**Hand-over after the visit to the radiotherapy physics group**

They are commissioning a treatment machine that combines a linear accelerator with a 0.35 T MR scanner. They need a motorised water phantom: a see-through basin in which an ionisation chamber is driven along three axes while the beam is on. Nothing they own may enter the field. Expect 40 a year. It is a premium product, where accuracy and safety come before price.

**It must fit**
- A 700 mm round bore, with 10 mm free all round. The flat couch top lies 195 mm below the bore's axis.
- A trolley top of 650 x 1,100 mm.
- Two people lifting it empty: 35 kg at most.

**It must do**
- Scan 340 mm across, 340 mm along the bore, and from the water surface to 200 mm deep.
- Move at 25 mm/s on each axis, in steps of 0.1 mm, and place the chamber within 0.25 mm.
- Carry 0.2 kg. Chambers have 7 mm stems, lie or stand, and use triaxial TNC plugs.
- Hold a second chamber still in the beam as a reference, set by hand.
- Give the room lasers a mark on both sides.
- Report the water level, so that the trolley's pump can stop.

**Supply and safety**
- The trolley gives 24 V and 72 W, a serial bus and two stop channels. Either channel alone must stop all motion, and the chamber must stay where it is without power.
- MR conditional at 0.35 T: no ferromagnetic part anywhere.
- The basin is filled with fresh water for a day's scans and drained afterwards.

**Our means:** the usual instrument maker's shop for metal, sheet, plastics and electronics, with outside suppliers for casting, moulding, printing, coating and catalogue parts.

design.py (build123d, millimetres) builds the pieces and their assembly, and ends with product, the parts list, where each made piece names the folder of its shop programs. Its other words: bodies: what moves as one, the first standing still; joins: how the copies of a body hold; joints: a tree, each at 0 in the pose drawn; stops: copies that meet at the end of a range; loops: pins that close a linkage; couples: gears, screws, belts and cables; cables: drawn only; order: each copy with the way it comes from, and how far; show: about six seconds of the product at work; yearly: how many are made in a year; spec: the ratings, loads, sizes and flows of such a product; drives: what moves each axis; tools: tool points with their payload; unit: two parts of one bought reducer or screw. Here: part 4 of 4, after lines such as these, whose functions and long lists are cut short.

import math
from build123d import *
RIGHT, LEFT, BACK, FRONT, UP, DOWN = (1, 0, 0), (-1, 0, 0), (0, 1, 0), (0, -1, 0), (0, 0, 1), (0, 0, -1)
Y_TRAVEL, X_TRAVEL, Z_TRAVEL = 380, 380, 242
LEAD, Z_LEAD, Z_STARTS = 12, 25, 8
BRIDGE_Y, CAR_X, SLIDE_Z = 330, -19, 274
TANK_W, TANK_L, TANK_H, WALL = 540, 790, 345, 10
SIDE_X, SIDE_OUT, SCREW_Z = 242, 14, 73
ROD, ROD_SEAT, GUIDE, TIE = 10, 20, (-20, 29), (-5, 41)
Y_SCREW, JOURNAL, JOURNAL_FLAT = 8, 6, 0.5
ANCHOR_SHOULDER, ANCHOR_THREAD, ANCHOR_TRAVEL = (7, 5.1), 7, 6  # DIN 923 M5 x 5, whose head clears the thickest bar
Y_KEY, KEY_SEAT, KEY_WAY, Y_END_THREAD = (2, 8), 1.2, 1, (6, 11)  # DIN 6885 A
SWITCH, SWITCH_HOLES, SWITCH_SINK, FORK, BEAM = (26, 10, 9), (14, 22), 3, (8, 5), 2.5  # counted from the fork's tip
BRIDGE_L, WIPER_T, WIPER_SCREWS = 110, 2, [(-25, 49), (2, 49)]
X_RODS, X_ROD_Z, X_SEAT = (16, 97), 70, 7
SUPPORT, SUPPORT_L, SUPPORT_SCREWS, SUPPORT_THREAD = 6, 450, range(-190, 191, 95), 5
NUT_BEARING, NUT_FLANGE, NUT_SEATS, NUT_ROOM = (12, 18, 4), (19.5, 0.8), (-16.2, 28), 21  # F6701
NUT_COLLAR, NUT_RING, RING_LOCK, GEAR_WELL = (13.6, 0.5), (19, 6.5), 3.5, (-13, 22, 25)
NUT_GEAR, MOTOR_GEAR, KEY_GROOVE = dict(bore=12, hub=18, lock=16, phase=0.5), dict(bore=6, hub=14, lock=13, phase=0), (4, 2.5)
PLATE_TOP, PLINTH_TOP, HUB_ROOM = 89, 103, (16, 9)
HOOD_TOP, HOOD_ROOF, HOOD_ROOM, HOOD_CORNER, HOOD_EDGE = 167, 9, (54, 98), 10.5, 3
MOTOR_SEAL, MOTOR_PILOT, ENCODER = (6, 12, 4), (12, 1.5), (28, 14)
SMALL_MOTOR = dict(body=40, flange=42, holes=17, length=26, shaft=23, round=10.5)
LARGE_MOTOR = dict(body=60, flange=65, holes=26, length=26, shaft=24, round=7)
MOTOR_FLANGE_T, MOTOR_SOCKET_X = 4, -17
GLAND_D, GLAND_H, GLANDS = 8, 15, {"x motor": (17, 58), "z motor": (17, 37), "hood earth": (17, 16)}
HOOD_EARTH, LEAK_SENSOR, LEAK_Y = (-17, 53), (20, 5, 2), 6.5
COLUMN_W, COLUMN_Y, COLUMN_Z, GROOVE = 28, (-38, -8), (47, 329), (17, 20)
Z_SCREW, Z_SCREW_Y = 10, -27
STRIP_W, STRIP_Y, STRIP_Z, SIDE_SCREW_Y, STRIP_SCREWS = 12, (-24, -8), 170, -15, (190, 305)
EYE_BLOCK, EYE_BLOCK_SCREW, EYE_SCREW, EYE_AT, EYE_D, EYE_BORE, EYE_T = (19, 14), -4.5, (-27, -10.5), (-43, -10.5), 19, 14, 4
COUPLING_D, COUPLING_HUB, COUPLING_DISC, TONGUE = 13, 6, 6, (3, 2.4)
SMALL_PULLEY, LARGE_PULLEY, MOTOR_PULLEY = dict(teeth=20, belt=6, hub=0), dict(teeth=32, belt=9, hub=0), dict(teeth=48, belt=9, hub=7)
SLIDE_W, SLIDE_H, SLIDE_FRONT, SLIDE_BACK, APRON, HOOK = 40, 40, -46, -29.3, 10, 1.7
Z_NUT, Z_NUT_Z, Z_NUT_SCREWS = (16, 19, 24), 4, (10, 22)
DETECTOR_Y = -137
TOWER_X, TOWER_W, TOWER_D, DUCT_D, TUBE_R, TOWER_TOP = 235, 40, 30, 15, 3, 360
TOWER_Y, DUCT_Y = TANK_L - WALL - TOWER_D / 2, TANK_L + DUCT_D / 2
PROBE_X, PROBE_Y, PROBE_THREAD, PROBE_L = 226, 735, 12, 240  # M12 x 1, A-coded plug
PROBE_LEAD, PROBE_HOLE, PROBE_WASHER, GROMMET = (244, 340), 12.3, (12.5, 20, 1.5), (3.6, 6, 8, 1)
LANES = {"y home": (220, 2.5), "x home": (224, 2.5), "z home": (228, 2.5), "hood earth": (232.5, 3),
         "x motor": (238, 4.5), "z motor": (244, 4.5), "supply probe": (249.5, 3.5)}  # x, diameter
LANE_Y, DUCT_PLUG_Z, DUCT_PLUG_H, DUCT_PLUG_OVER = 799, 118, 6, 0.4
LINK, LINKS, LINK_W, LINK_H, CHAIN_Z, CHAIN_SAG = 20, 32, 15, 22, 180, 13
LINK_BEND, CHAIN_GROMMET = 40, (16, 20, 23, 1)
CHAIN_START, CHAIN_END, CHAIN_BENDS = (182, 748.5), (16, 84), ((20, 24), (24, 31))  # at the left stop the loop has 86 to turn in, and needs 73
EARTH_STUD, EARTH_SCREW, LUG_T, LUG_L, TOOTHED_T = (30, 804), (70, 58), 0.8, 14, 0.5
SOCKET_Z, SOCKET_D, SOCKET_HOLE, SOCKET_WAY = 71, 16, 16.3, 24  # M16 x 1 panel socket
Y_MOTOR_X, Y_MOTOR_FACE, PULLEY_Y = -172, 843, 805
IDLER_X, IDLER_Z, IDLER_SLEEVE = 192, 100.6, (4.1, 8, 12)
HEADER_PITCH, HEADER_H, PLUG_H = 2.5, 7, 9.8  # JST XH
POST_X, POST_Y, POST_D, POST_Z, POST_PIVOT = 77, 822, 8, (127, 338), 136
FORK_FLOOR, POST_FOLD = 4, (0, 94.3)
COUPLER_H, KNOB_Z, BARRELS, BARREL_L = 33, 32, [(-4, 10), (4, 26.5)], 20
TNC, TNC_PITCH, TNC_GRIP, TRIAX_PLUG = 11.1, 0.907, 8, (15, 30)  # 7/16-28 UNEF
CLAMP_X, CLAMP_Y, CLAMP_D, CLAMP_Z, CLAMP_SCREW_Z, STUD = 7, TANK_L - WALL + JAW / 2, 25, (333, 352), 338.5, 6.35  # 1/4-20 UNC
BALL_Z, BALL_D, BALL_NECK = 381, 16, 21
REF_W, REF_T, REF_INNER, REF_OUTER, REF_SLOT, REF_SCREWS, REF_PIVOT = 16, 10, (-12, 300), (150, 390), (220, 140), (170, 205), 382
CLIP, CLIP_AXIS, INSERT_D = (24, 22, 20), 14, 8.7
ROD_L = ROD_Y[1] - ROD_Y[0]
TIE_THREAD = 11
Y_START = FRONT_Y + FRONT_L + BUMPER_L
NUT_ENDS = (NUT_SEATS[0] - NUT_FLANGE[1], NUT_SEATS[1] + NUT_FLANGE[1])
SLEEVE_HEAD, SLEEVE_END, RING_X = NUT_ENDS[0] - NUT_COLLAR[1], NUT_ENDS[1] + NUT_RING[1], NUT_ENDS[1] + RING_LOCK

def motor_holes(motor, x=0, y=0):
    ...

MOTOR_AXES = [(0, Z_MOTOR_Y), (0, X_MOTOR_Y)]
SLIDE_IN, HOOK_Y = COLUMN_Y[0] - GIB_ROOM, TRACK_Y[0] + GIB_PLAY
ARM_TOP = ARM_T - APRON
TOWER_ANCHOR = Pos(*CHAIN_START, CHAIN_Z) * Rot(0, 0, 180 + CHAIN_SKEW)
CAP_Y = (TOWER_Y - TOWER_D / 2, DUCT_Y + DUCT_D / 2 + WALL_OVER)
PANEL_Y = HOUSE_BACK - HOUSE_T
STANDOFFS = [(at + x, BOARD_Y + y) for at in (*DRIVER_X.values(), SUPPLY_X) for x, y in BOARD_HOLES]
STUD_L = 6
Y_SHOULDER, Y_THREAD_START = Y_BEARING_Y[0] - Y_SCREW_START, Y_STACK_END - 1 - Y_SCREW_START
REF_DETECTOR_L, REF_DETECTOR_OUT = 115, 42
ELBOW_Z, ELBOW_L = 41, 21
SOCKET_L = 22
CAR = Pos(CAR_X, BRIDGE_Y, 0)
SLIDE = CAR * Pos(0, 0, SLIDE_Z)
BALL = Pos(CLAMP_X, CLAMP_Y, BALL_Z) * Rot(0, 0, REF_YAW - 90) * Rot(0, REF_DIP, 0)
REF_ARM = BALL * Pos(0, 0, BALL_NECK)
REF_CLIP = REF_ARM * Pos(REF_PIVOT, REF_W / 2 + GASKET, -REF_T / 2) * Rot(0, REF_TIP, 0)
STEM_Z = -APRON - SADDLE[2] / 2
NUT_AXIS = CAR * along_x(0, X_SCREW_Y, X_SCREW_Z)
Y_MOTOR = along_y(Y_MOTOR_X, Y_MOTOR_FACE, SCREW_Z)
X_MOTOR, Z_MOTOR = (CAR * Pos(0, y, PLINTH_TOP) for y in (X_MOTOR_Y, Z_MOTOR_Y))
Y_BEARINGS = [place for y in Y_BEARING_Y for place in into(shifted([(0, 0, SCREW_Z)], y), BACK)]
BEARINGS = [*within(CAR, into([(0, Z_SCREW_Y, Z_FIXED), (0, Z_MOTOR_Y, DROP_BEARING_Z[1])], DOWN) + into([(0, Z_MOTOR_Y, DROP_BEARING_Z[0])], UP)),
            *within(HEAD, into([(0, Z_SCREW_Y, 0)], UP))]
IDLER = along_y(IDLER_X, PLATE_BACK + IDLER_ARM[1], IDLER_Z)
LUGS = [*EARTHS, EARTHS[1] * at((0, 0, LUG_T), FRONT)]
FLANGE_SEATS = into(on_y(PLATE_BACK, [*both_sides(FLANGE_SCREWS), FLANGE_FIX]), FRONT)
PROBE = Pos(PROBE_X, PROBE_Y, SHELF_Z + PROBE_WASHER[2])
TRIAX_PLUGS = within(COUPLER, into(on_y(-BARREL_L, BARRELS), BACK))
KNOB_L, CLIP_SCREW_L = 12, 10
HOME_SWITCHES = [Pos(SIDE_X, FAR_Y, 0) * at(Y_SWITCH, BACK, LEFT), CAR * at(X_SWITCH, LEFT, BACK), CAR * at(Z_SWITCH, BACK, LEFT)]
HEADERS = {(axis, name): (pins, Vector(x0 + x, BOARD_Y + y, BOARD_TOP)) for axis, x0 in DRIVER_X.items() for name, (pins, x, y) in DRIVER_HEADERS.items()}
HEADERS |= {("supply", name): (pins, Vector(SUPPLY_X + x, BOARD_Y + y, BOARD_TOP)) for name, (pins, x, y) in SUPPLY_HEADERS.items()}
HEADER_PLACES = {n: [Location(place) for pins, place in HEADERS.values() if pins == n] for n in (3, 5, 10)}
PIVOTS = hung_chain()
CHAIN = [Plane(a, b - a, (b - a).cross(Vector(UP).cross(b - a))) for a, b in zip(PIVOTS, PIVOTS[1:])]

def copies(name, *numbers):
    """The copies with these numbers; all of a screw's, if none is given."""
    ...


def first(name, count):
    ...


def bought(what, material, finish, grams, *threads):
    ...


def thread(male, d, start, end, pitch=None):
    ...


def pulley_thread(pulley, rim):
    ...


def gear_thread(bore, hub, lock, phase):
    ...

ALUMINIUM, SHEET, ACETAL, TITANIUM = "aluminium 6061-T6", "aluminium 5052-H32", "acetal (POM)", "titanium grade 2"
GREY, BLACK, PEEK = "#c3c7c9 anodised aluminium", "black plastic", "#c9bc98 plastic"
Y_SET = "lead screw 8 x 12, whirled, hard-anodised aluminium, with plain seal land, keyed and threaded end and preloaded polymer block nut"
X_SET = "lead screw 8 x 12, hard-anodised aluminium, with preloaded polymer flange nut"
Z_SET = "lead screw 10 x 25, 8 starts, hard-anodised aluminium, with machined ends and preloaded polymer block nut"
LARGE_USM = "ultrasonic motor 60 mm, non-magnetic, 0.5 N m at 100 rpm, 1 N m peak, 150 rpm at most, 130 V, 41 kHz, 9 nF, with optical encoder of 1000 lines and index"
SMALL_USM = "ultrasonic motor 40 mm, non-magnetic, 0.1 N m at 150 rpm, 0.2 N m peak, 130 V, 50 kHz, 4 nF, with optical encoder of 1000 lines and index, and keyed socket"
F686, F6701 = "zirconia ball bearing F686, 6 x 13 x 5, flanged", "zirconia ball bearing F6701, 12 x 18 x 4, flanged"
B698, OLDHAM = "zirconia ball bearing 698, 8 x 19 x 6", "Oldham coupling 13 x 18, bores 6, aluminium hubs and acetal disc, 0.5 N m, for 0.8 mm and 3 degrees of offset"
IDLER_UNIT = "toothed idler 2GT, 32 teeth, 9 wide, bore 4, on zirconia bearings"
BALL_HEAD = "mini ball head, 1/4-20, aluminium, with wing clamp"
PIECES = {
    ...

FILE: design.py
    "Frame screw": bought("shoulder screw DIN 923 M5 x 5", TITANIUM, "titanium", 2.6, thread(True, 5, (0, 0, 0), (0, 0, -ANCHOR_THREAD))),
    "Block dowel": {"bought": "ISO2338 4x24", "material": TITANIUM, "finish": "titanium"},
    "Column dowel": {"bought": "ISO2338 2.5x10", "material": TITANIUM, "finish": "titanium"},
    "Post stop": {"bought": "ISO2338 3x24", "material": TITANIUM, "finish": "titanium"},
    "Stack dowel": {"bought": "ISO2338 4x16", "material": TITANIUM, "finish": "titanium"},
    "Deck dowel": {"bought": "ISO2338 4x10", "material": TITANIUM, "finish": "titanium"},  # these leave the left slide block free to be set to its rods
    "Box dowel": {"bought": "ISO2338 4x12", "material": TITANIUM, "finish": "titanium"},
    "Key": bought("parallel key DIN 6885 A 2 x 2 x 8", TITANIUM, "titanium", 0.15),
    "End washer": {"bought": "ISO7089 M6", "material": TITANIUM, "finish": "titanium"},
    "End nut": {"bought": "ISO7040 M6", "material": TITANIUM, "finish": "titanium"},
    "Flange washer": {"bought": "NYLON M3", "material": "PA6", "finish": "white plastic"},
    "Post nut": {"bought": "ISO4035 M4", "material": TITANIUM, "finish": "titanium"},
    "Post spring": bought("conical spring washer DIN 6796 M4, 1.3 high when free", "phosphor bronze", "bronze", 0.4),
    "Wave washer": {"bought": "DIN137 M4", "material": "phosphor bronze", "finish": "bronze"},
    "Pivot washer": {"bought": "NYLON M4", "material": "PA6", "finish": "white plastic"},
    "Friction washer": bought("rubber washer 4.3 x 10 x 1.2, EPDM", "rubber EPDM", "white rubber", 0.1),
    "Probe washer": bought("fibre washer 12.5 x 20 x 1.5", "bakelite", BLACK, 0.4),
    "Toothed washer": bought("toothed lock washer DIN 6797 A M4", "phosphor bronze", "bronze", 0.1),
    "Earth stud": {"bought": "STUD M4x12", "material": ALUMINIUM, "finish": "aluminium"},
    "Earth nut": {"bought": "ISO4032 M4", "material": TITANIUM, "finish": "titanium"},
    "Earth washer": {"bought": "ISO7089 M4", "material": TITANIUM, "finish": "titanium"},
    "Earth lug": bought("ring terminal M4, tinned copper", "copper", "chrome", 1),
    "Guard sleeve": bought("spacer sleeve 4.3 x 6 x 6", ALUMINIUM, "aluminium", 0.2),
    "Guard washer": {"bought": "ISO7089 M4", "material": TITANIUM, "finish": "titanium"},
    "Post sleeve": bought("spacer sleeve 4.3 x 9 x 10", ALUMINIUM, "aluminium", 1.3),
    "Arm insert": bought("heat-set insert 1/4-20 x 10, knurled brass", "brass C360", "brass", 2.5, thread(False, STUD, (0, 0, -REF_T), (0, 0, 0))),
    "Floor tape": bought("self-adhesive foam sealing tape 3 x 3, closed-cell EPDM", "foam", "white foam", 1),
    "Wall tape": bought("self-adhesive foam sealing tape 3 x 3, closed-cell EPDM, for the wall", "foam", "white foam", 1),
    "Probe nut": {"bought": "ISO4035 M12x1", "material": TITANIUM, "finish": "titanium"},
    "Standoff": {"bought": "STANDOFF M3x12", "material": ALUMINIUM, "finish": "aluminium"},
    "Y rod": bought("guide shaft 10 h8 x 570, hard-anodised aluminium", ALUMINIUM, "#9da2a0 anodised aluminium", 120),
    "Tie rod": bought("guide shaft 10 h8 x 570, hard-anodised aluminium, both ends tapped M5", ALUMINIUM, "#9da2a0 anodised aluminium", 119,
                      thread(False, 5, (0, 0, 0), (0, 0, TIE_THREAD + 1.2)), thread(False, 5, (0, 0, ROD_L), (0, 0, ROD_L - TIE_THREAD - 1.2))),
    "X rod": bought("guide shaft 10 h8 x 468, hard-anodised aluminium, with radial holes M3", ALUMINIUM, "#9da2a0 anodised aluminium", 98,
                    *[thread(False, 3, (-ROD / 2, 0, z), (SUPPORT_THREAD + 0.8 - ROD / 2, 0, z)) for z in SUPPORT_SCREWS]),
    "Liner": bought("open polymer liner 10 x 14 x 20 for supported shafts, for water", ACETAL, BLACK, 1.7),
    "Guide bush": bought("polymer sleeve bush 10 x 12 x 20, for water", ACETAL, BLACK, 1),
    "Tie bush": bought("polymer sleeve bush 10.3 x 12 x 20, for water", ACETAL, BLACK, 0.9),
    "End bush": bought("polymer sleeve bush 6 x 8 x 10, for water", ACETAL, BLACK, 0.3),
    "Y screw": bought(Y_SET, ALUMINIUM, "aluminium", 82, thread(True, Y_END_THREAD[0], (0, 0, Y_THREAD_START), (0, 0, Y_THREAD_START + Y_END_THREAD[1]))),
    "Y nut": bought(Y_SET, ACETAL, BLACK, 8.5),
    "X screw": bought(X_SET, ALUMINIUM, "aluminium", 55),
    "X nut": bought(X_SET, ACETAL, "#e6dfb4 plastic", 2),
    "Z screw": bought(Z_SET, ALUMINIUM, "#8d9295 anodised aluminium", 50),
    "Z nut": bought(Z_SET, ACETAL, "#e6dfb4 plastic", 7.5, *[thread(False, 2.5, (0, SLIDE_IN, z), (0, Z_SCREW_Y - Z_SCREW / 2, z)) for z in Z_NUT_SCREWS]),
    "Y bearing outer ring": bought(B698, "ceramic", "white plastic", 3.8), "Y bearing inner ring": bought(B698, "ceramic", "white plastic", 1.7),
    "Bearing outer ring": bought(F686, "ceramic", "white plastic", 1.6), "Bearing inner ring": bought(F686, "ceramic", "white plastic", 0.7),
    "Nut bearing outer ring": bought(F6701, "ceramic", "white plastic", 1.8), "Nut bearing inner ring": bought(F6701, "ceramic", "white plastic", 0.9),
    "Y seal": bought("radial lip seal 10 x 16 x 4, EPDM, no spring", "rubber EPDM", "black rubber", 0.6),
    "Motor seal": bought("radial lip seal 6 x 12 x 4, EPDM, no spring", "rubber EPDM", "black rubber", 0.4),
    "Y pulley": bought("toothed belt pulley 2GT, 32 teeth, 9 wide, no hub, bore 8 with keyway", ALUMINIUM, "aluminium", 9),
    "Motor pulley": bought("toothed belt pulley 2GT, 48 teeth, 9 wide, bore 6 with flat", ALUMINIUM, "aluminium", 25, pulley_thread(MOTOR_PULLEY, 7)),
    "Z pulley": bought("toothed belt pulley 2GT, 20 teeth, 6 wide, bore 6 with flat", ALUMINIUM, "aluminium", 2.5, pulley_thread(SMALL_PULLEY, 6)),
    "Plain pulley": bought("toothed belt pulley 2GT, 20 teeth, no flanges, bore 6 with flat", ALUMINIUM, "aluminium", 2, pulley_thread(SMALL_PULLEY, 6)),
    "Coupling hub": bought(OLDHAM, ALUMINIUM, "aluminium", 1.8, thread(False, 3, (COUPLING_D / 2, 0, COUPLING_HUB / 2), (JOURNAL / 2, 0, COUPLING_HUB / 2))),
    "Coupling disc": bought(OLDHAM, ACETAL, BLACK, 0.8),
    "Idler sleeve": bought(IDLER_UNIT, "ceramic", "white plastic", 2.5), "Idler wheel": bought(IDLER_UNIT, ALUMINIUM, "aluminium", 8),
    "Cross belt": bought("toothed belt 2GT-1040-9, polyurethane with aramid cords", "TPU", "black rubber", 12),
    "Motor belt": bought("toothed belt 2GT-220-9, polyurethane with aramid cords", "TPU", "black rubber", 2.5),
    "Z belt": bought("toothed belt 2GT-156-6, polyurethane with aramid cords", "TPU", "black rubber", 1.3),
    "Nut gear": bought("mitre gear, module 1, 20 teeth, bored to 12", "brass C360", "brass", 14, gear_thread(**NUT_GEAR)),
    "Motor gear": bought("mitre gear, module 1, 20 teeth, acetal rim on a brass hub, bore 6 with flat", "brass C360", "brass", 11, gear_thread(**MOTOR_GEAR)),
    "Y stator": bought(LARGE_USM, ALUMINIUM, "aluminium", 205, *[thread(False, 4, (x, y, 0), (x, y, MOTOR_FLANGE_T)) for x, y in motor_holes(LARGE_MOTOR)]),
    "Y rotor": bought(LARGE_USM, TITANIUM, "titanium", 45), "Y encoder": bought(LARGE_USM, "PC", BLACK, 12),
    "Stator": bought(SMALL_USM, ALUMINIUM, "aluminium", 85), "Rotor": bought(SMALL_USM, TITANIUM, "titanium", 22), "Encoder": bought(SMALL_USM, "PC", BLACK, 12),
    "Motor socket": bought(SMALL_USM, "PA6", "white plastic", 1.5), "Motor plug": bought("plug JST XHP-10, keyed, 3 A 250 V", "PA6", "#e8e2d0 plastic", 1),
    "Home switch": bought("fork light barrier 5 V, slot 5, repeats to 0.03 mm, potted, IP68, with lead", "PC", "#aeb1b3 plastic", 3),
    "Leak sensor": bought("water leak sensor 5 V, two electrodes, self-adhesive, with lead", "PC", BLACK, 0.4),
    "Gland": bought("cable gland M8 x 1, polyamide, IP68, for 3 to 5 mm", "PA6", BLACK, 2, thread(True, GLAND_D, (0, 0, 0), (0, 0, -8))),
    "Grommet": bought("cable grommet 3.5 x 6 x 3, EPDM", "rubber EPDM", "black rubber", 0.2),
    "Chain grommet": bought("cable grommet 16 x 20 x 3, EPDM", "rubber EPDM", "black rubber", 1),
    "Chain link": bought("energy chain link, pitch 20, 22 x 15, radius 29 both ways, opening bars, polyamide", "PA6-GF30", "#1c222a plastic", 2.6),
    "Tower anchor": bought("energy chain end bracket with pins", "PA6-GF30", "#1c222a plastic", 2.5),
    "Hood anchor": bought("energy chain end bracket with bores", "PA6-GF30", "#1c222a plastic", 2.5),
    "Field detector": bought("ionisation chamber 0.125 cm3, waterproof, MR conditional, stem 7", "acrylic", BLACK, 6),
    "Reference detector": bought("reference ionisation chamber, MR conditional, stem 7", "acrylic", BLACK, 12),
    "Level probe": bought("capacitive level probe 24 V, rod 3 x 240, M12 x 1", TITANIUM, "chrome", 45,
                          thread(True, PROBE_THREAD, (0, 0, 0), (0, 0, -10), 1), thread(True, PROBE_THREAD, (0, 0, 20), (0, 0, 30), 1)),
    "Elbow plug": bought("elbow plug M12 x 1, A-coded, 3 poles", "PA6", "#a9acb0 plastic", 10, thread(False, PROBE_THREAD, (0, 0, 21), (0, 0, 30), 1)),
    "Socket": bought("panel socket M16, keyed, 12 poles and earth, 5 A, non-magnetic", "brass C360", "chrome", 22, thread(True, SOCKET_D, (0, 0, 0), (0, 0, -10))),
    "Socket nut": bought("panel nut M16 x 1", "brass C360", "chrome", 4, thread(False, SOCKET_D, (0, 0, 0), (0, 0, 3))),
    **{f"Header {n} way": bought(f"header JST B{n}B-XH-A, keyed, 3 A 250 V", "PA6", "white plastic", 0.15 * n) for n in HEADER_PLACES},
    **{f"Plug {n} way": bought(f"plug JST XHP-{n}, keyed, 3 A 250 V", "PA6", "#e8e2d0 plastic", 0.1 * n) for n in HEADER_PLACES},
    "Triax coupler": bought("twin triaxial coupler TNC, non-magnetic", "brass C360", BLACK, 55,
                            *[thread(True, TNC, (x, -BARREL_L, z), (x, TNC_GRIP + 2 - BARREL_L, z), TNC_PITCH) for x, z in BARRELS]),
    "Triax plug": bought("triaxial plug TNC, non-magnetic", "brass C360", "chrome", 14, thread(False, TNC, (0, 0, -TNC_GRIP), (0, 0, 0), TNC_PITCH)),
    "Ball socket": bought(BALL_HEAD, ALUMINIUM, "black paint", 42, thread(True, STUD, (0, 0, 0), (0, 0, -STUD_L))),
    "Ball stud": bought(BALL_HEAD, ALUMINIUM, "black paint", 15, thread(True, STUD, (0, 0, BALL_NECK), (0, 0, BALL_NECK + 8))),
    "Knob": bought("star knob screw M4 x 12, polyamide", "PA6", BLACK, 2, thread(True, 4, (0, 0, 0), (0, 0, -KNOB_L))),
    "Thumb screw": bought("knurled thumb screw M4 x 20, polyamide", "PA6", "white plastic", 1, thread(True, 4, (0, 0, 0), (0, 0, -20))),
    "Pivot screw": bought("knurled thumb screw M4 x 25, polyamide", "PA6", "white plastic", 1.1, thread(True, 4, (0, 0, 0), (0, 0, -25))),
    "Clip screw": bought("knurled thumb screw M3 x 10, polyamide", "PA6", "white plastic", 0.5, thread(True, 3, (0, 0, 0), (0, 0, -CLIP_SCREW_L))),
}
PIECES["Nut sleeve"]["threads"] = [thread(True, NUT_BEARING[0], (0, 0, SLEEVE_END), (0, 0, NUT_ENDS[1] - 1), 1)]
PIECES["Nut ring"]["threads"] = [thread(False, NUT_BEARING[0], (0, 0, 0), (0, 0, NUT_RING[1]), 1)]

LINK_BODIES = [f"link {k + 1}" for k in range(LINKS)]
BODIES = {
    "frame": ["Floor-1"],
    "bridge": ["Bridge deck-1", *first("Slide block", 2), *first("Wiper plate", 4), *first("Guide bush", 4), *first("Tie bush", 4), "Nut block right-1", "Nut block left-1",
               *first("Y nut", 2), *first("Stack dowel", 2), *first("Deck dowel", 2), *first("X stop", 2), *first("X rod", 2), *first("Rod support", 2), "X screw-1",
               *first("Vane", 2), *first("Vane screw", 4),
               *[c for name in ("Wiper screw", "Stack screw", "Stop screw", "Y nut screw", "X lock screw", "Support screw") for c in copies(name)]],
    "carriage": ["Carriage-1", *first("Liner", 4), *first("Nut bearing outer ring", 2), *first("Box dowel", 2), "Motor plate-1", *first("Motor seal", 2),
                 *first("Stator", 2), *first("Encoder", 2), *first("Motor socket", 2), *first("Motor plug", 2), "Hood gasket-1", "Motor hood-1", *first("Gland", 3), *copies("Home switch", 2, 3), *copies("Switch screw", 3, 4, 5, 6),
                 "Column-1", "Column mount-1", "Column foot-1", "Belt tub-1", "Column head-1", "Cable strip-1", "Eye block-1", "Cable eye-1", "Z belt-1", "Hood anchor-1",
                 *first("Bearing outer ring", 4), *first("Column dowel", 4), "Drop bush-1", "Leak sensor-1", "Toothed washer-3", "Earth lug-3",
                 *[c for name in ("Liner screw", "Box screw", "Hood screw", "Motor screw", "Slot screw", "Mount screw", "Column screw", "Foot screw", "Head screw", "Tub screw", "Strip screw",
                                  "Eye block screw", "Eye screw", "Hood anchor screw", "Bush screw", "Hood earth screw") for c in copies(name)]],
    "slide": ["Z slide-1", "Z nut-1", "Top bar-1", "Detector arm-1", "Detector saddle-1", "Field detector-1", "Clip screw-2", "Vane-3", *copies("Vane screw", 5, 6),
              *[c for name in ("Z nut screw", "Top bar screw", "Arm screw", "Saddle screw", "Upright screw", "Gib screw") for c in copies(name)]],
    "right screw": ["Y screw-1", *copies("Y bearing inner ring", 1, 3), "Bearing spacer-1", "Pulley spacer-1", "Key-1", "Y pulley-1", "End spacer-1", "End washer-1", "End nut-1"],
    "left screw": ["Y screw-2", *copies("Y bearing inner ring", 2, 4), "Bearing spacer-2", "Pulley spacer-2", *copies("Key", 2, 3), *copies("Y pulley", 2, 3), "End washer-2", "End nut-2"],
    "y rotor": ["Y rotor-1", "Motor pulley-1", "Pulley screw-1"],
    "x nut": ["Nut sleeve-1", "X nut-1", *copies("X nut screw"), "Nut ring-1", *first("Nut bearing inner ring", 2), "Nut gear-1", *copies("Hub screw", 1, 2)],
    "x rotor": ["Rotor-1", "Motor gear-1", "Hub screw-3"],
    "z screw": ["Z screw-1", *copies("Bearing inner ring", 1, 4), "Z spacer-1", "Z pulley-1", "Hub screw-4"],
    "z rotor": ["Rotor-2", *first("Coupling hub", 2), "Coupling disc-1", "Drop shaft-1", *copies("Bearing inner ring", 2, 3), "Z spacer-2", "Plain pulley-1", *copies("Hub screw", 5, 6, 7)],
    "idler": ["Idler wheel-1"],
    "post": ["Post-1", "Coupler loop-1", "Loop screw-1", *copies("Loop face screw"), "Triax coupler-1", *first("Triax plug", 2), "Knob-1"],

    "reference arm": ["Ball stud-1", "Inner arm-1", "Arm insert-1"],
    "outer arm": ["Outer arm-1", *first("Thumb screw", 2)],
    "clip": ["Detector clip-1", "Pivot screw-1", "Wave washer-1", "Pivot washer-1", "Friction washer-1", "Clip screw-1", "Reference detector-1"],
    **{body: [f"Chain link-{k + 1}"] for k, body in enumerate(LINK_BODIES)},
}

WALLS = ["Front wall-1", "Far wall-1", "Side wall right-1", "Side wall left-1"]
END_BLOCKS = ["Front block right-1", "Front block left-1", "Bearing block right-1", "Bearing block left-1"]
BOARDS = {"y": "Driver board-1", "x": "Driver board-2", "z": "Driver board-3", "supply": "Supply board-1"}
HEADER_COPIES = {key: f"{pins} way-{[k for k in HEADERS if HEADERS[k][0] == pins].index(key) + 1}" for key, (pins, _) in HEADERS.items()}
JOINS = [
    *[[wall, "Floor-1", "glue"] for wall in WALLS], *[[end, side, "glue"] for end in WALLS[:2] for side in WALLS[2:]],
    *[[a, b, "glue"] for a, b in zip([*first("Handle", 3), "Duct handle-1", *first("Side rail", 2)], [WALLS[0], WALLS[0], WALLS[1], *WALLS[1:]])],
    *[[f"Bumper-{k + 1}", f"Y rod-{k % 2 + 1}", "press"] for k in range(4)],
    *[[f"End bush-{k + 1}", END_BLOCKS[k], "press"] for k in range(2)],
    *[[f"{bush}-{k + 1}", f"Slide block-{k % 2 + 1}", "press"] for bush in ("Guide bush", "Tie bush") for k in range(4)],
    *[[f"Bearing outer ring-{k + 1}", house, "press"] for k, house in enumerate(["Column foot-1", "Drop bush-1", "Drop bush-1", "Column head-1"])],
    *[[f"Nut bearing outer ring-{k}", "Carriage-1", "press"] for k in (1, 2)],
    *[[f"Block dowel-{k + 1}", END_BLOCKS[2 + k // 2], "press"] for k in range(4)], *[[dowel, "Column-1", "press"] for dowel in first("Column dowel", 4)],
    ["Post stop-1", "Post foot-1", "press"], ["Leak sensor-1", "Motor plate-1", "glue"],
    *[[f"Y seal-{k}", f"Seal cover-{k}", "press"] for k in (1, 2)], *[[seal, "Motor plate-1", "press"] for seal in first("Motor seal", 2)],
    *[[dowel, "Bridge deck-1", "press"] for dowel in first("Stack dowel", 2) + first("Deck dowel", 2)], *[[dowel, "Carriage-1", "press"] for dowel in first("Box dowel", 2)],
    *[[standoff, "Chassis-1", "press"] for standoff in first("Standoff", len(STANDOFFS))],
    ["Earth stud-1", "Chassis-1", "press"], ["Duct plug-1", "Duct-1", "press"],
    ["Floor tape-1", "Floor-1", "glue"], ["Wall tape-1", "Far wall-1", "glue"],
    ["Arm insert-1", "Inner arm-1", "press"],  # melted in
    *[[f"Header {name}", BOARDS[board], "solder"] for (board, _), name in HEADER_COPIES.items()],
    *[[f"Plug {name}", f"Header {name}", "press"] for name in HEADER_COPIES.values()],  # a friction latch
    *[[f"Motor plug-{k}", f"Motor socket-{k}", "press"] for k in (1, 2)],  # a friction latch
]

Y_RANGE = (Y_START - BRIDGE_Y, Y_START + Y_TRAVEL - BRIDGE_Y)
X_RANGE = (-X_TRAVEL / 2 - CAR_X, X_TRAVEL / 2 - CAR_X)
Z_RANGE = (COLUMN_Z[0] - SLIDE_Z, COLUMN_Z[0] + Z_TRAVEL - SLIDE_Z)


HEADINGS = [Plane(TOWER_ANCHOR).x_dir, *[plane.x_dir for plane in CHAIN], Vector(RIGHT)]
BENT = [round(math.degrees(math.atan2(a.cross(b).Z, a.dot(b)))) for a, b in zip(HEADINGS, HEADINGS[1:])]
REF_RANGE = (REF_SLOT[0] - REF_SLOT[1] / 2 + 2 - REF_SCREWS[0], REF_SLOT[0] + REF_SLOT[1] / 2 - 2 - REF_SCREWS[1])


def tilted(frame, way):
    return (frame * Pos(*way)).position - frame.position


def hinge(name, on, place, axis):
    return {"name": name, "type": "hinge", "on": on, "moves": name, "at": place.position, "axis": axis}


CHAIN_ENDS, PIN_AXES = ["frame", *LINK_BODIES, "carriage"], [*[plane.z_dir for plane in CHAIN], UP]
LOOP_PIVOT = 24  # the links before it hang from the tower, those after it from the hood


def chain_hinge(k):
    on, moves, bent = (CHAIN_ENDS[k], CHAIN_ENDS[k + 1], BENT[k]) if k < LOOP_PIVOT else (CHAIN_ENDS[k + 1], CHAIN_ENDS[k], -BENT[k])
    return {"name": moves, "type": "hinge", "on": on, "moves": moves, "at": PIVOTS[k], "axis": PIN_AXES[k], "range": (-LINK_BEND - bent, LINK_BEND - bent), "limp": True}


JOINTS = [
    {"name": "y", "type": "slide", "on": "frame", "moves": "bridge", "at": (SIDE_X + GUIDE[0], BRIDGE_Y + BRIDGE_L / 2, GUIDE[1]), "axis": BACK, "range": Y_RANGE},
    {"name": "x", "type": "slide", "on": "bridge", "moves": "carriage", "at": (CAR_X, BRIDGE_Y + X_RODS[0], X_ROD_Z), "axis": RIGHT, "range": X_RANGE},
    {"name": "z", "type": "slide", "on": "carriage", "moves": "slide", "at": (CAR_X, BRIDGE_Y + COLUMN_Y[0], SLIDE_Z + SLIDE_H / 2), "axis": UP, "range": Z_RANGE},
    hinge("right screw", "frame", Y_BEARINGS[0], BACK), hinge("left screw", "frame", Y_BEARINGS[1], BACK), hinge("y rotor", "frame", Y_MOTOR, BACK),
    hinge("x nut", "carriage", NUT_AXIS, RIGHT), hinge("x rotor", "carriage", X_MOTOR, UP),
    hinge("z screw", "carriage", BEARINGS[0], UP), hinge("z rotor", "carriage", Z_MOTOR, UP), hinge("idler", "frame", IDLER, BACK),
    hinge("post", "frame", Pos(POST_X, POST_Y, POST_PIVOT), LEFT) | {"range": POST_FOLD, "holds_by": ["Post-1", "Post sleeve-1"]},
    {"name": "aim", "type": "ball", "on": "frame", "moves": "reference arm", "at": BALL.position, "axis": UP,
     "range": {"tilt": (-25, 25), "lean": (-2, 25), "turn": (-180, 55)}, "holds_by": ["Ball socket-1", "Ball stud-1"]},  # column, probe and post limit lean and turn
    {"name": "reach", "type": "slide", "on": "reference arm", "moves": "outer arm", "at": (REF_ARM * Pos(REF_SLOT[0], 0, 0)).position, "axis": tilted(BALL, RIGHT),
     "range": REF_RANGE, "holds_by": ["Thumb screw-1", "Inner arm-1"]},
    hinge("clip", "outer arm", REF_CLIP, tilted(BALL, BACK)) | {"holds_by": ["Friction washer-1", "Outer arm-1"]},  # set by hand before the lead is plugged in
    *[chain_hinge(k) for k in (*range(LOOP_PIVOT), *range(LINKS, LOOP_PIVOT, -1))],
]


# Supply and signals
# 24 V, 3 A from the trolley: socket -> supply board (fuse 3 A) -> two switches in series, each held on by one channel of the stop -> three driver boards, 1 A each at most.
#   The stop button and the hand control are on the trolley. Its two contacts feed 24 V; an open, wet or shorted line cuts all three drives, and the motors hold by friction.
#   The trolley tests each channel at start-up, by the check line between the switches and by the drivers' own reading of their rail.
# 130 V, two phases of 10 W at most, on each driver board: full bridges and air-core transformers, clamped at 250 V peak and read back. The common is earthed.
# 5 V, 0.1 A on each driver board, from a rail that the stop leaves on, so that no position is lost: controller, encoder, home switch. RS-485 runs from the socket to each driver.
# Y motor and encoder: driver board 1, motor plug, short lead in the housing. Y home switch: its home plug, through the tower.
# X and Z motors and encoders: driver boards 2 and 3, motor plugs, one screened hybrid cable each through duct, tower, chain and gland. Their home switches likewise, but without a gland.
#   A cable is threaded with its contacts crimped on, which then latch into its plugs. It stays in place when a motor is changed: each motor has its socket under the hood.
#   An axis homes on the edge of its vane, and takes its zero from the encoder's next index pulse.
#   The leak sensor in the motor box is wired through the Z cable; water on it, or a phase that collapses, stops the drives.
# Earth: socket's earth contact -> stud on the chassis -> housing front -> a lead of its own through duct, tower, chain and gland -> motor hood.
#   Toothed washers lie under the lugs. Screws on bare seats carry it on from the housing front to the frame, and from the hood to motor plate, carriage and column.
# Level probe, 24 V, 20 mA: supply board, probe plug, through the duct. Detectors: triaxial leads to the coupler on the post, and from there to the electrometer.

def on_frame(*points):
    return [["frame", p[:3], p[3]] for p in points]


def riding(body, frame, *points):
    return [[body, (frame * Pos(*p[:3])).position, (frame * Pos(*p[3])).position - frame.position] for p in points]


def at_plug(board, name, way):
    return [["frame", HEADERS[board, name][1] + Vector(0, 0, PLUG_H), way]]


def over_the_wall(name):
    """Up the duct, over the far wall and down into the tower."""
    lane, duct, top = LANES[name][0], TANK_L + DUCT_D - 4.5, TANK_H - 10
    turn = duct - TOWER_Y
    return on_frame((lane - 1, 820, 101, FRONT), (lane, LANE_Y, DUCT_PLUG_Z - 1, UP), (lane, LANE_Y, DUCT_PLUG_Z + 10, UP), (lane, duct, top, UP),
                    (lane, duct - turn / 2, top + turn / 2, FRONT), (lane, TOWER_Y, top, DOWN))


def from_housing(board, name, height):
    """From a plug, behind the idler and over the wall."""
    x, y, _ = HEADERS[board, name][1]
    return at_plug(board, name, UP) + on_frame((x + 16, y, height, RIGHT), *[(IDLER_X, max(y, 838), height, RIGHT)] * (x + 50 < IDLER_X)) + over_the_wall(f"{board} {name}")


def through_chain(name, across, up):
    start = on_frame((LANES[name][0], TOWER_Y - across, CHAIN_Z + up + 20, DOWN), (TOWER_X - TOWER_W / 2, TOWER_Y - across, CHAIN_Z + up, LEFT))
    start += riding("frame", TOWER_ANCHOR, (-12, across, up, RIGHT))
    links = [riding(body, plane.location, (LINK / 2, across, up, RIGHT))[0] for body, plane in zip(LINK_BODIES, CHAIN)]
    return start + links + riding("carriage", CAR, (CHAIN_END[0] + 12, CHAIN_END[1] + across, CHAIN_Z + up, RIGHT))


def into_hood(name, top):
    x, y = GLANDS[name]
    return riding("carriage", CAR, (x + 15, y, top, LEFT), (x, y, HOOD_TOP + GLAND_H, DOWN), (x, y, HOOD_TOP - HOOD_ROOF, DOWN))


def to_motor(k, z):
    """A spare loop over the other motor lets the hood lift far enough to pull the plug."""
    (_, own), (_, other) = MOTOR_AXES[k], MOTOR_AXES[1 - k]
    way, r = math.copysign(1, other - own), -MOTOR_SOCKET_X
    return riding("carriage", CAR, (r, other, z, (0, way, 0)), (0, other + r * way, z, LEFT), (-r, other, z, (0, -way, 0)), (-r, own + 12 * way, z, (0, -way, 0)),
                  (-r, own, STATOR_TOP + PLUG_H, DOWN))


def at_lug(k, way, body="frame"):
    return riding(body, LUGS[k], (LUG_L, 0, 2.2, way))


def at_switch(k, body):
    return riding(body, HOME_SWITCHES[k], (SWITCH[0], 0, SWITCH[2] / 2, LEFT))


def at_coupler(k):
    return riding("post", TRIAX_PLUGS[k], (0, 0, TRIAX_PLUG[1] - TNC_GRIP, DOWN))


def cable(d, finish, through):
    return {"d": d, "finish": finish, "through": through}


def jumper(axis, height):
    a, b = HEADERS["supply", axis][1], HEADERS[axis, "supply"][1]
    return cable(3, "grey rubber", at_plug("supply", axis, UP) + on_frame(((a.X + b.X) / 2, a.Y, height, RIGHT if b.X > a.X else LEFT)) + at_plug(axis, "supply", DOWN))


STATOR_TOP = PLINTH_TOP + SMALL_MOTOR["length"]
EYE = (EYE_AT[0], STRIP_Y[1], COLUMN_Z[1] + EYE_AT[1])
CABLES = [
    cable(5, "grey rubber", on_frame((0, PANEL_Y - SOCKET_L, SOCKET_Z, FRONT), (0, 860, 55, DOWN)) + at_plug("supply", "inlet", DOWN)),
    jumper("y", 55), jumper("x", 55), jumper("z", 62),
    cable(4.5, "black rubber", at_plug("y", "motor", UP) + on_frame((-110, 880, SCREW_Z, LEFT), (Y_MOTOR_X + ENCODER[0] / 2, 877, SCREW_Z, LEFT))),
    cable(2, "#8fb032 rubber", on_frame((0, PANEL_Y - SOCKET_L, SOCKET_Z + 5, FRONT), (52, 830, 56, (0.4, -0.8, -0.4)), (62, 806, 32, DOWN)) + at_lug(0, LEFT)),
    cable(2, "#8fb032 rubber", at_lug(0, RIGHT) + at_lug(1, LEFT)),
    cable(3, "#8fb032 rubber", at_lug(3, RIGHT) + on_frame((112, 811, 55, (0.8, 0.6, 0)), (IDLER_X, 845, 82, RIGHT)) + over_the_wall("hood earth") + through_chain("hood earth", 1.5, -5.5)
          + riding("carriage", CAR, (47, 62, 178, FRONT), (47, 31, 192, FRONT)) + into_hood("hood earth", 196) + riding("carriage", CAR, (3, 17, 147, LEFT)) + at_lug(2, LEFT, "carriage")),
    cable(4.5, "grey rubber", from_housing("x", "motor", 71) + through_chain("x motor", -2.4, 4.8)
          + riding("carriage", CAR, (47, 72, 193, FRONT)) + into_hood("x motor", 198)),
    cable(3, "grey rubber", into_hood("x motor", 198)[-1:] + to_motor(1, 147)),
    cable(4.5, "grey rubber", from_housing("z", "motor", 71) + through_chain("z motor", -2.4, -1)
          + riding("carriage", CAR, (52, 58, 187, FRONT)) + into_hood("z motor", 198)),
    cable(3, "grey rubber", into_hood("z motor", 198)[-1:] + to_motor(0, 150.5)),
    cable(1.5, "grey rubber", riding("carriage", CAR, (*GLANDS["z motor"], HOOD_TOP - HOOD_ROOF, DOWN), (19, 10, 125, DOWN), (LEAK_SENSOR[0] / 2, LEAK_Y, PLINTH_TOP + 1, LEFT))),
    cable(2.5, "grey rubber", from_housing("x", "home", 93) + through_chain("x home", 3, -2)
          + riding("carriage", CAR, (41, 99, 177, BACK), (32, 111, 160, DOWN), (-12, 110.5, 93, DOWN)) + at_switch(1, "carriage")),
    cable(2.5, "grey rubber", from_housing("z", "home", 93) + through_chain("z home", 3, 3)
          + riding("carriage", CAR, (57, 62, 181, FRONT), (42, 14, 174, (-0.6, -0.8, 0)), (20, -9.3, 191, UP), (20, -9.3, 313, UP), (8, 0, 333, LEFT), (-10, 0, 336, LEFT)) + at_switch(2, "carriage")),
    cable(2.5, "black rubber", from_housing("y", "home", 99) + on_frame((222, TOWER_Y + 9, 200, DOWN), (222, TOWER_Y + 9, 150, DOWN), (222, TOWER_Y, 93, DOWN), (207, 756, 58, DOWN))
          + at_switch(0, "frame")),
    cable(3.5, "black rubber", from_housing("supply", "probe", 89)[:-1] + on_frame((PROBE_LEAD[0], CAP_Y[0], PROBE_LEAD[1], FRONT), (250, 738, 343, (0.8, -0.4, 0.4)), (264, PROBE_Y, 360, UP),
          (PROBE_X + ELBOW_L, PROBE_Y, PROBE.position.Z + ELBOW_Z, LEFT))),
    # The detectors' leads are 1.2 m long, and the field detector's slides through the eye; the spare length that the far corners take up is left out
    cable(2.5, "#e4e2d6 plastic", riding("slide", SLIDE, (0, DETECTOR_Y + 58, STEM_Z, BACK), (0, -66, ARM_TOP, UP))
          + riding("carriage", CAR, (EYE[0], EYE[1] - 20, EYE[2], BACK), (EYE[0], EYE[1] + 12, EYE[2], BACK))
          + on_frame((20, 600, 267, BACK)) + at_coupler(0)),
    cable(2.5, "#e4e2d6 plastic", riding("clip", REF_CLIP, (REF_DETECTOR_OUT - REF_DETECTOR_L, CLIP_AXIS, 0, LEFT))
          + on_frame((30, 660, 283, BACK)) + at_coupler(1)),
]


def put(names, way=None, travel=0, **more):
    """One step; way is where the pieces come from."""
    return {"put": [names] if isinstance(names, str) else names, **({"from": way, "travel": travel} if way else {}), **more}


def group(name, *steps):
    return {"group": name, "steps": list(steps)}


def bearing(k, way, name="Bearing"):
    return put([f"{name} outer ring-{k}", f"{name} inner ring-{k}"], way, 15)


def side_of(name, k, count):
    return copies(name, *range((k - 1) * count + 1, k * count + 1))


ORDER = [
    put("Floor-1"), put(WALLS[2:], UP, 20), put(WALLS[0], FRONT, 20), put(WALLS[1], BACK, 20),
    put("Side rail-1", RIGHT, 20), put("Side rail-2", LEFT, 20), put(first("Handle", 2), FRONT, 20), put(["Handle-3", "Duct handle-1"], BACK, 20),
    group("motor box", put("Motor plate-1"), put(first("Motor seal", 2), UP, 15),
          *[put([f"Stator-{k}", f"Rotor-{k}", f"Encoder-{k}", f"Motor socket-{k}"], UP, 30) for k in (1, 2)], put(copies("Motor screw"), UP, 50),
          put("Leak sensor-1", UP, 40), put("Motor gear-1", DOWN, 20), put("Hub screw-3", RIGHT, 40), put("Coupling hub-2", DOWN, 15), put("Hub screw-7", FRONT, 40),
          group("hood", put("Motor hood-1"), put("Toothed washer-3", DOWN, 75), put("Earth lug-3", DOWN, 75), put("Hood earth screw-1", DOWN, 80), put(first("Gland", 3), UP, 15)),
          put("Hood gasket-1", UP, 60), put(first("Motor plug", 2), UP, 15), put("@hood", UP, 60), put(copies("Hood screw"), UP, 90), put("Hood anchor-1", UP, 10), put(copies("Hood anchor screw"), UP, 30)),
    group("carriage", put("Carriage-1"), put(copies("Liner", 1, 2), RIGHT, 25), put(copies("Liner", 3, 4), LEFT, 25), put(copies("Liner screw"), UP, 15),
          bearing(1, RIGHT, "Nut bearing"), bearing(2, LEFT, "Nut bearing"), put("Nut gear-1", UP, 30),
          group("nut", put("Nut sleeve-1"), put("X nut-1", LEFT, 15), put(copies("X nut screw"), LEFT, 15)), put("@nut", LEFT, 75), put("Nut ring-1", RIGHT, 15),
          put(copies("Hub screw", 1, 2), UP, 15), put(first("Box dowel", 2), UP, 10),
          put("Home switch-2", BACK, 10), put(copies("Switch screw", 3, 4), BACK, 15),
          put([*first("X rod", 2), "X screw-1"], RIGHT, 300),
          *[step for k, name, way in ((1, "Nut block right-1", RIGHT), (2, "Nut block left-1", LEFT))
            for step in (put(name, way, 15), put(f"X lock screw-{k}", UP, 20), put(f"Y nut-{k}", DOWN, 30), put(f"Y nut screw-{k}", way, 20))],
          put("Vane-2", BACK, 10), put(copies("Vane screw", 3, 4), BACK, 15)),
    group("column", put("Column-1"), put("Column mount-1", BACK, 10), put(copies("Column screw"), BACK, 20),
          put("Cable strip-1", RIGHT, 10), put(copies("Strip screw"), RIGHT, 20), put(copies("Column dowel", 1, 2), DOWN, 15), put(copies("Column dowel", 3, 4), UP, 15),
          group("drop bush", put("Drop bush-1"), bearing(3, DOWN), put("Z spacer-2", UP, 15), bearing(2, UP)),
          group("foot", put("Column foot-1"), bearing(1, UP), put("@drop bush", UP, 15), put("Bush screw-1", RIGHT, 10)), put("@foot", DOWN, 15), put(copies("Foot screw"), DOWN, 25),
          put(["Z screw-1", "Z nut-1"], path=[(0, 0, 25), (0, -30, 0)]),
          group("slide", put("Z slide-1"), put("Top bar-1", FRONT, 10), put(copies("Top bar screw"), BACK, 30), put("Detector arm-1", FRONT, 10), put(copies("Arm screw"), BACK, 30),
                put("Upright screw-1", LEFT, 20), put("Detector saddle-1", DOWN, 15), put(copies("Saddle screw"), UP, 25), put("Field detector-1", FRONT, 40), put("Clip screw-2", LEFT, 15),
                put("Vane-3", LEFT, 10), put(copies("Vane screw", 5, 6), LEFT, 15)),
          put("@slide", UP, 75), put(copies("Gib screw"), FRONT, 15), put(copies("Z nut screw"), FRONT, 20),
          group("head", put("Column head-1"), bearing(4, DOWN), put("Home switch-3", LEFT, 10), put(copies("Switch screw", 5, 6), LEFT, 15)),
          put("@head", UP, 15), put(copies("Head screw"), UP, 25), put("Eye block-1", LEFT, 20), put("Eye block screw-1", LEFT, 25),
          put("Cable eye-1", BACK, 10), put("Eye screw-1", BACK, 15)),
    *[group(f"bearing block {k}", put(END_BLOCKS[k + 1]), put(side_of("Block dowel", k, 2), BACK, 15), put(f"Top screw-{k}", UP, 10), bearing(k, FRONT, "Y bearing"),
            group(f"seal cover {k}", put(f"Seal cover-{k}"), put(f"Y seal-{k}", BACK, 15), put(f"Cover gasket-{k}", BACK, 10)),
            put(f"@seal cover {k}", FRONT, 15), put(side_of("Cover screw", k, 4), FRONT, 20)) for k in (1, 2)],
    group("drop shaft", put("Drop shaft-1"), put("Coupling hub-1", UP, 15), put("Hub screw-6", RIGHT, 10), put("Coupling disc-1", UP, 10)),
    group("drive frame", put("Bridge deck-1"), put(first("Stack dowel", 2) + first("Deck dowel", 2), UP, 15), put(first("Slide block", 2), DOWN, 15),
          put(first("Guide bush", 2) + first("Tie bush", 2), FRONT, 25), put(copies("Guide bush", 3, 4) + copies("Tie bush", 3, 4), BACK, 25),
          put("Vane-1", LEFT, 10), put(copies("Vane screw", 1, 2), LEFT, 15), put(copies("Wiper plate", 1, 2), FRONT, 10), put(copies("Wiper plate", 3, 4), BACK, 10),
          put(first("Wiper screw", 4), FRONT, 15), put(copies("Wiper screw", 5, 6, 7, 8), BACK, 15), put(first("X stop", 2), UP, 10), put(copies("Stop screw"), UP, 20),
          put(first("Rod support", 2), UP, 10), put("@carriage", UP, 45), put(copies("Stack screw"), DOWN, 55), put(copies("Support screw"), DOWN, 20),
          put("@column", FRONT, 100), put(copies("Slot screw"), FRONT, 60), put(copies("Mount screw"), FRONT, 60),
          put("@drop shaft", UP, 65), put("@motor box", UP, 30), put(copies("Box screw"), UP, 95),
          put("Z spacer-1", DOWN, 20), put(["Z pulley-1", "Plain pulley-1"], DOWN, 15), put(copies("Hub screw", 4, 5), RIGHT, 20), put("Z belt-1", in_place="wound"),
          put("Belt tub-1", DOWN, 20), put(copies("Tub screw"), DOWN, 25),
          put([*first("Y rod", 2), *first("Tie rod", 2), *first("Y screw", 2)], BACK, 280), put(copies("Bumper", 1, 2), FRONT, 50), put(copies("Bumper", 3, 4), BACK, 50),
          *[group(f"front block {k}", put(END_BLOCKS[k - 1]), put(f"End bush-{k}", BACK, 15)) for k in (1, 2)],
          put(["@front block 1"], FRONT, 30), put(["@front block 2"], FRONT, 30), put("@bearing block 1", BACK, 135), put("@bearing block 2", BACK, 135),
          put(copies("Tie screw", 1, 2), FRONT, 40), put(copies("Tie screw", 3, 4), BACK, 60), put(copies("Rod screw"), DOWN, 15),
          put(first("Cross bar", 2), DOWN, 10), put(copies("Bar screw"), DOWN, 20),
          put("Home switch-1", LEFT, 10), put(copies("Switch screw", 1, 2), LEFT, 15), put(first("Wall gasket", 2), BACK, 65)),
    put("@drive frame", path=[(0, -62, 0), (0, 0, 340)]),
    put("Housing front-1", BACK, 55), put(first("Flange washer", len(FLANGE_SEATS)), BACK, 10), put(copies("Flange screw"), BACK, 20), put(copies("Block screw"), BACK, 30),
    put("Frame screw-1", UP, 15), put(first("Bearing spacer", 2), BACK, 115),
    *[put([f"Y bearing outer ring-{k}", f"Y bearing inner ring-{k}"], BACK, 55) for k in (3, 4)], put(first("Pulley spacer", 2), BACK, 45), put(first("Key", 3), UP, 10),
    put(first("Y pulley", 2), BACK, 40), put(["Y pulley-3", "End spacer-1"], BACK, 25), put(first("End washer", 2), BACK, 15), put(first("End nut", 2), BACK, 15),
    group("chassis", put("Chassis-1"), put([*first("Standoff", len(STANDOFFS)), "Earth stud-1"], DOWN, 15)),
    put("@chassis", BACK, 110), put(copies("Chassis screw"), UP, 20),
    put("Toothed washer-1", UP, 15), put("Earth lug-1", UP, 15), put("Earth nut-1", UP, 15),
    put("Toothed washer-2", BACK, 10), put("Earth lug-2", BACK, 10), put("Earth lug-4", BACK, 10), put("Earth washer-1", BACK, 10), put("Earth screw-1", BACK, 15),
    group("y motor", put("Motor bracket-1"), put(["Y stator-1", "Y rotor-1", "Y encoder-1"], BACK, 30), put(copies("Y motor screw"), FRONT, 15),
          put("Motor pulley-1", FRONT, 25), put("Pulley screw-1", UP, 40)),
    put("@y motor", UP, 100), put(copies("Bracket screw"), UP, 20),
    *[step for board, name in BOARDS.items() for step in (
        group(f"{board} board", put(name), put([f"Header {n}" for (b, _), n in HEADER_COPIES.items() if b == board], UP, 10)),
        put(f"@{board} board", UP, 100))],
    put(copies("Board screw"), UP, 15), put([f"Plug {name}" for name in HEADER_COPIES.values()], UP, 10),
    group("idler", put("Idler arm-1"), put(["Idler sleeve-1", "Idler wheel-1"], BACK, 15), put("Idler screw-1", BACK, 25)),
    put("@idler", BACK, 15), put(copies("Idler arm screw"), BACK, 20), put("Cross belt-1", in_place="wound"), put("Motor belt-1", in_place="wound"),
    put("Socket-1", BACK, 30), put("Socket nut-1", path=[(0, -22, 0), (0, 0, 60)]),
    group("tower", put("Tower-1"), put("Grommet-1", FRONT, 10), put("Chain grommet-1", LEFT, 10), put("Chain ledge-1", LEFT, 10), put(copies("Ledge screw"), LEFT, 40),
          put("Tower anchor-1", UP, 15), put(copies("Tower anchor screw"), UP, 30), put("Probe shelf-1", FRONT, 10), put(copies("Shelf screw"), FRONT, 40)),
    put("@tower", UP, 270), put(copies("Tower screw"), path=[(0, -75, 0), (0, 0, 270)]),
    put("Floor tape-1", UP, 110), put("Wall tape-1", BACK, 5),
    group("duct", put("Duct-1"), put("Duct plug-1", DOWN, 10), put("Duct gasket-1", DOWN, 10)), put("@duct", UP, 250), put(copies("Duct screw"), BACK, 30),
    *[put(f"Chain link-{k + 1}", in_place="threaded") for k in range(LINKS)],
    put("Tower cap-1", UP, 20), put("Cap screw-1", FRONT, 15),
    put("Probe washer-1", UP, 15), put("Level probe-1", UP, 250), put("Probe nut-1", path=[(0, 0, -239), (-40, 0, 0), (0, -90, 0), (0, 0, 340)]), put("Elbow plug-1", UP, 15),
    group("housing", put("Housing-1"), put("Post foot-1", UP, 10), put("Post stop-1", LEFT, 30), put(copies("Toothed washer", 8, 9), DOWN, 10), put(copies("Post foot screw"), DOWN, 15)),
    put("@housing", BACK, 130), put(copies("Toothed washer", 4, 5, 6, 7), BACK, 10), put(copies("Housing screw"), BACK, 15),
    put("Plug guard-1", BACK, 25), put(first("Guard sleeve", 4), BACK, 45), put(first("Guard washer", 4), BACK, 40), put(copies("Guard screw"), BACK, 50),
    put("Post-1", UP, 25), put("Post sleeve-1", LEFT, 15), put("Post spring-1", LEFT, 10), put("Post screw-1", LEFT, 35), put("Post nut-1", RIGHT, 10),
    group("loop", put("Coupler loop-1"), put(copies("Loop face screw"), FRONT, 10)), put("@loop", UP, 25), put("Loop screw-1", BACK, 15),
    put("Triax coupler-1", BACK, 35), put("Knob-1", RIGHT, 15), put(first("Triax plug", 2), FRONT, 15),
    put("Rim block-1", RIGHT, 10), put(copies("Rim block screw", 1, 2), RIGHT, 20), put("Rim block-2", BACK, 10), put(copies("Rim block screw", 3, 4), BACK, 20),
    put("Rim plate-1", FRONT, 10), put(copies("Rim plate screw"), FRONT, 15),
    put("Rim clamp-1", UP, 20), put("Knob-2", BACK, 15), put(["Ball socket-1", "Ball stud-1"], UP, 15),
    group("inner arm", put("Inner arm-1"), put("Arm insert-1", tilted(BALL, UP), 15)), put("@inner arm", tilted(BALL, UP), 15),
    group("outer arm", put("Outer arm-1"), put("Friction washer-1", tilted(BALL, BACK), 10), put("Detector clip-1", tilted(BALL, BACK), 10),
          put("Pivot washer-1", tilted(BALL, FRONT), 10), put("Wave washer-1", tilted(BALL, FRONT), 10), put("Pivot screw-1", tilted(BALL, FRONT), 30),
          put("Reference detector-1", tilted(REF_CLIP, LEFT), 60), put("Clip screw-1", tilted(REF_CLIP, UP), 15)),
    put("@outer arm", tilted(BALL, BACK), 40), put(first("Thumb screw", 2), tilted(BALL, UP), 25),
]

product = {
    "name": "Water phantom",
    "yearly": 40,
    "pieces": PIECES,
    "bodies": BODIES,
    "joins": JOINS,
    "joints": JOINTS,
    "stops": [{"joint": "y", "at": Y_RANGE[0], "between": ["Wiper plate-1", "Bumper-1"]}, {"joint": "y", "at": Y_RANGE[1], "between": ["Wiper plate-3", "Bumper-3"]},
              {"joint": "x", "at": X_RANGE[0], "between": ["Carriage-1", "X stop-2"]}, {"joint": "x", "at": X_RANGE[1], "between": ["Carriage-1", "X stop-1"]},
              {"joint": "z", "at": Z_RANGE[0], "between": ["Z slide-1", "Column foot-1"]}, {"joint": "z", "at": Z_RANGE[1], "between": ["Z slide-1", "Column head-1"]},
              {"joint": "post", "at": POST_FOLD[0], "between": ["Post-1", "Post stop-1"]}, {"joint": "post", "at": POST_FOLD[1], "between": ["Post-1", "Post foot-1"]},
              *[{"joint": "reach", "at": end, "between": [screw, "Inner arm-1"]} for end, screw in zip(REF_RANGE, first("Thumb screw", 2))]],
    "loops": [{"between": CHAIN_ENDS[LOOP_PIVOT:LOOP_PIVOT + 2], "type": "ball", "at": PIVOTS[LOOP_PIVOT], "axis": UP}],
    "couples": [{"follows": "left screw", "drive": "y", "ratio": -360 / LEAD, "between": ["Y screw-2", "Y nut-2"], "unit": True},
                {"follows": "right screw", "drive": "left screw", "between": ["Y pulley-1", "Y pulley-2"], "belt": "Cross belt-1"},
                {"follows": "idler", "drive": "right screw", "between": ["Idler wheel-1", "Y pulley-1"], "belt": "Cross belt-1"},
                {"follows": "y rotor", "drive": "left screw", "between": ["Motor pulley-1", "Y pulley-3"], "belt": "Motor belt-1"},
                {"follows": "x nut", "drive": "x", "ratio": 360 / LEAD, "between": ["X nut-1", "X screw-1"], "unit": True},
                {"follows": "x rotor", "drive": "x nut", "ratio": -1, "between": ["Motor gear-1", "Nut gear-1"]},
                {"follows": "z screw", "drive": "z", "ratio": -360 / Z_LEAD, "between": ["Z screw-1", "Z nut-1"], "unit": True},
                {"follows": "z rotor", "drive": "z screw", "between": ["Plain pulley-1", "Z pulley-1"], "belt": "Z belt-1"}],
    # Thrust is what is left after the shaft seals, the belts or gears, and screws that give 0.5 (lead 12) and 0.6 (lead 25). The motors hold by friction when off.
    # Y is geared up 48 : 32, so that it makes its speed at the motor's rated 100 rpm.
    "drives": [{"joint": "y", "by": ["Y stator-1", "Y rotor-1"], "rated": 70, "peak": 150, "speed": 30},
               {"joint": "x", "by": ["Stator-1", "Rotor-1"], "rated": 21, "peak": 46, "speed": 30},
               {"joint": "z", "by": ["Stator-2", "Rotor-2"], "rated": 12, "peak": 27, "speed": 30}],
    "tools": [{"on": "Detector arm-1", "at": (CAR_X, BRIDGE_Y + DETECTOR_Y, SLIDE_Z + STEM_Z), "payload_kg": 0.2}],
    "cables": CABLES,
    "order": ORDER,
    "show": [{"move": {"x": -50, "y": -50, "z": -15}, "seconds": 0.6}, {"move": {"x": 190}, "seconds": 1.4, "steady": True}, {"move": {"x": 70}, "seconds": 0.7},
             {"move": {"z": -215}, "seconds": 1.2, "steady": True}, {"move": {"z": -50, "y": -120}, "seconds": 0.9}, {"move": {"y": 70}, "seconds": 1.4, "steady": True}],
    "spec": {"size": [580, 960, None], "grams": 35000, "volts": 24, "watts": 72},
}
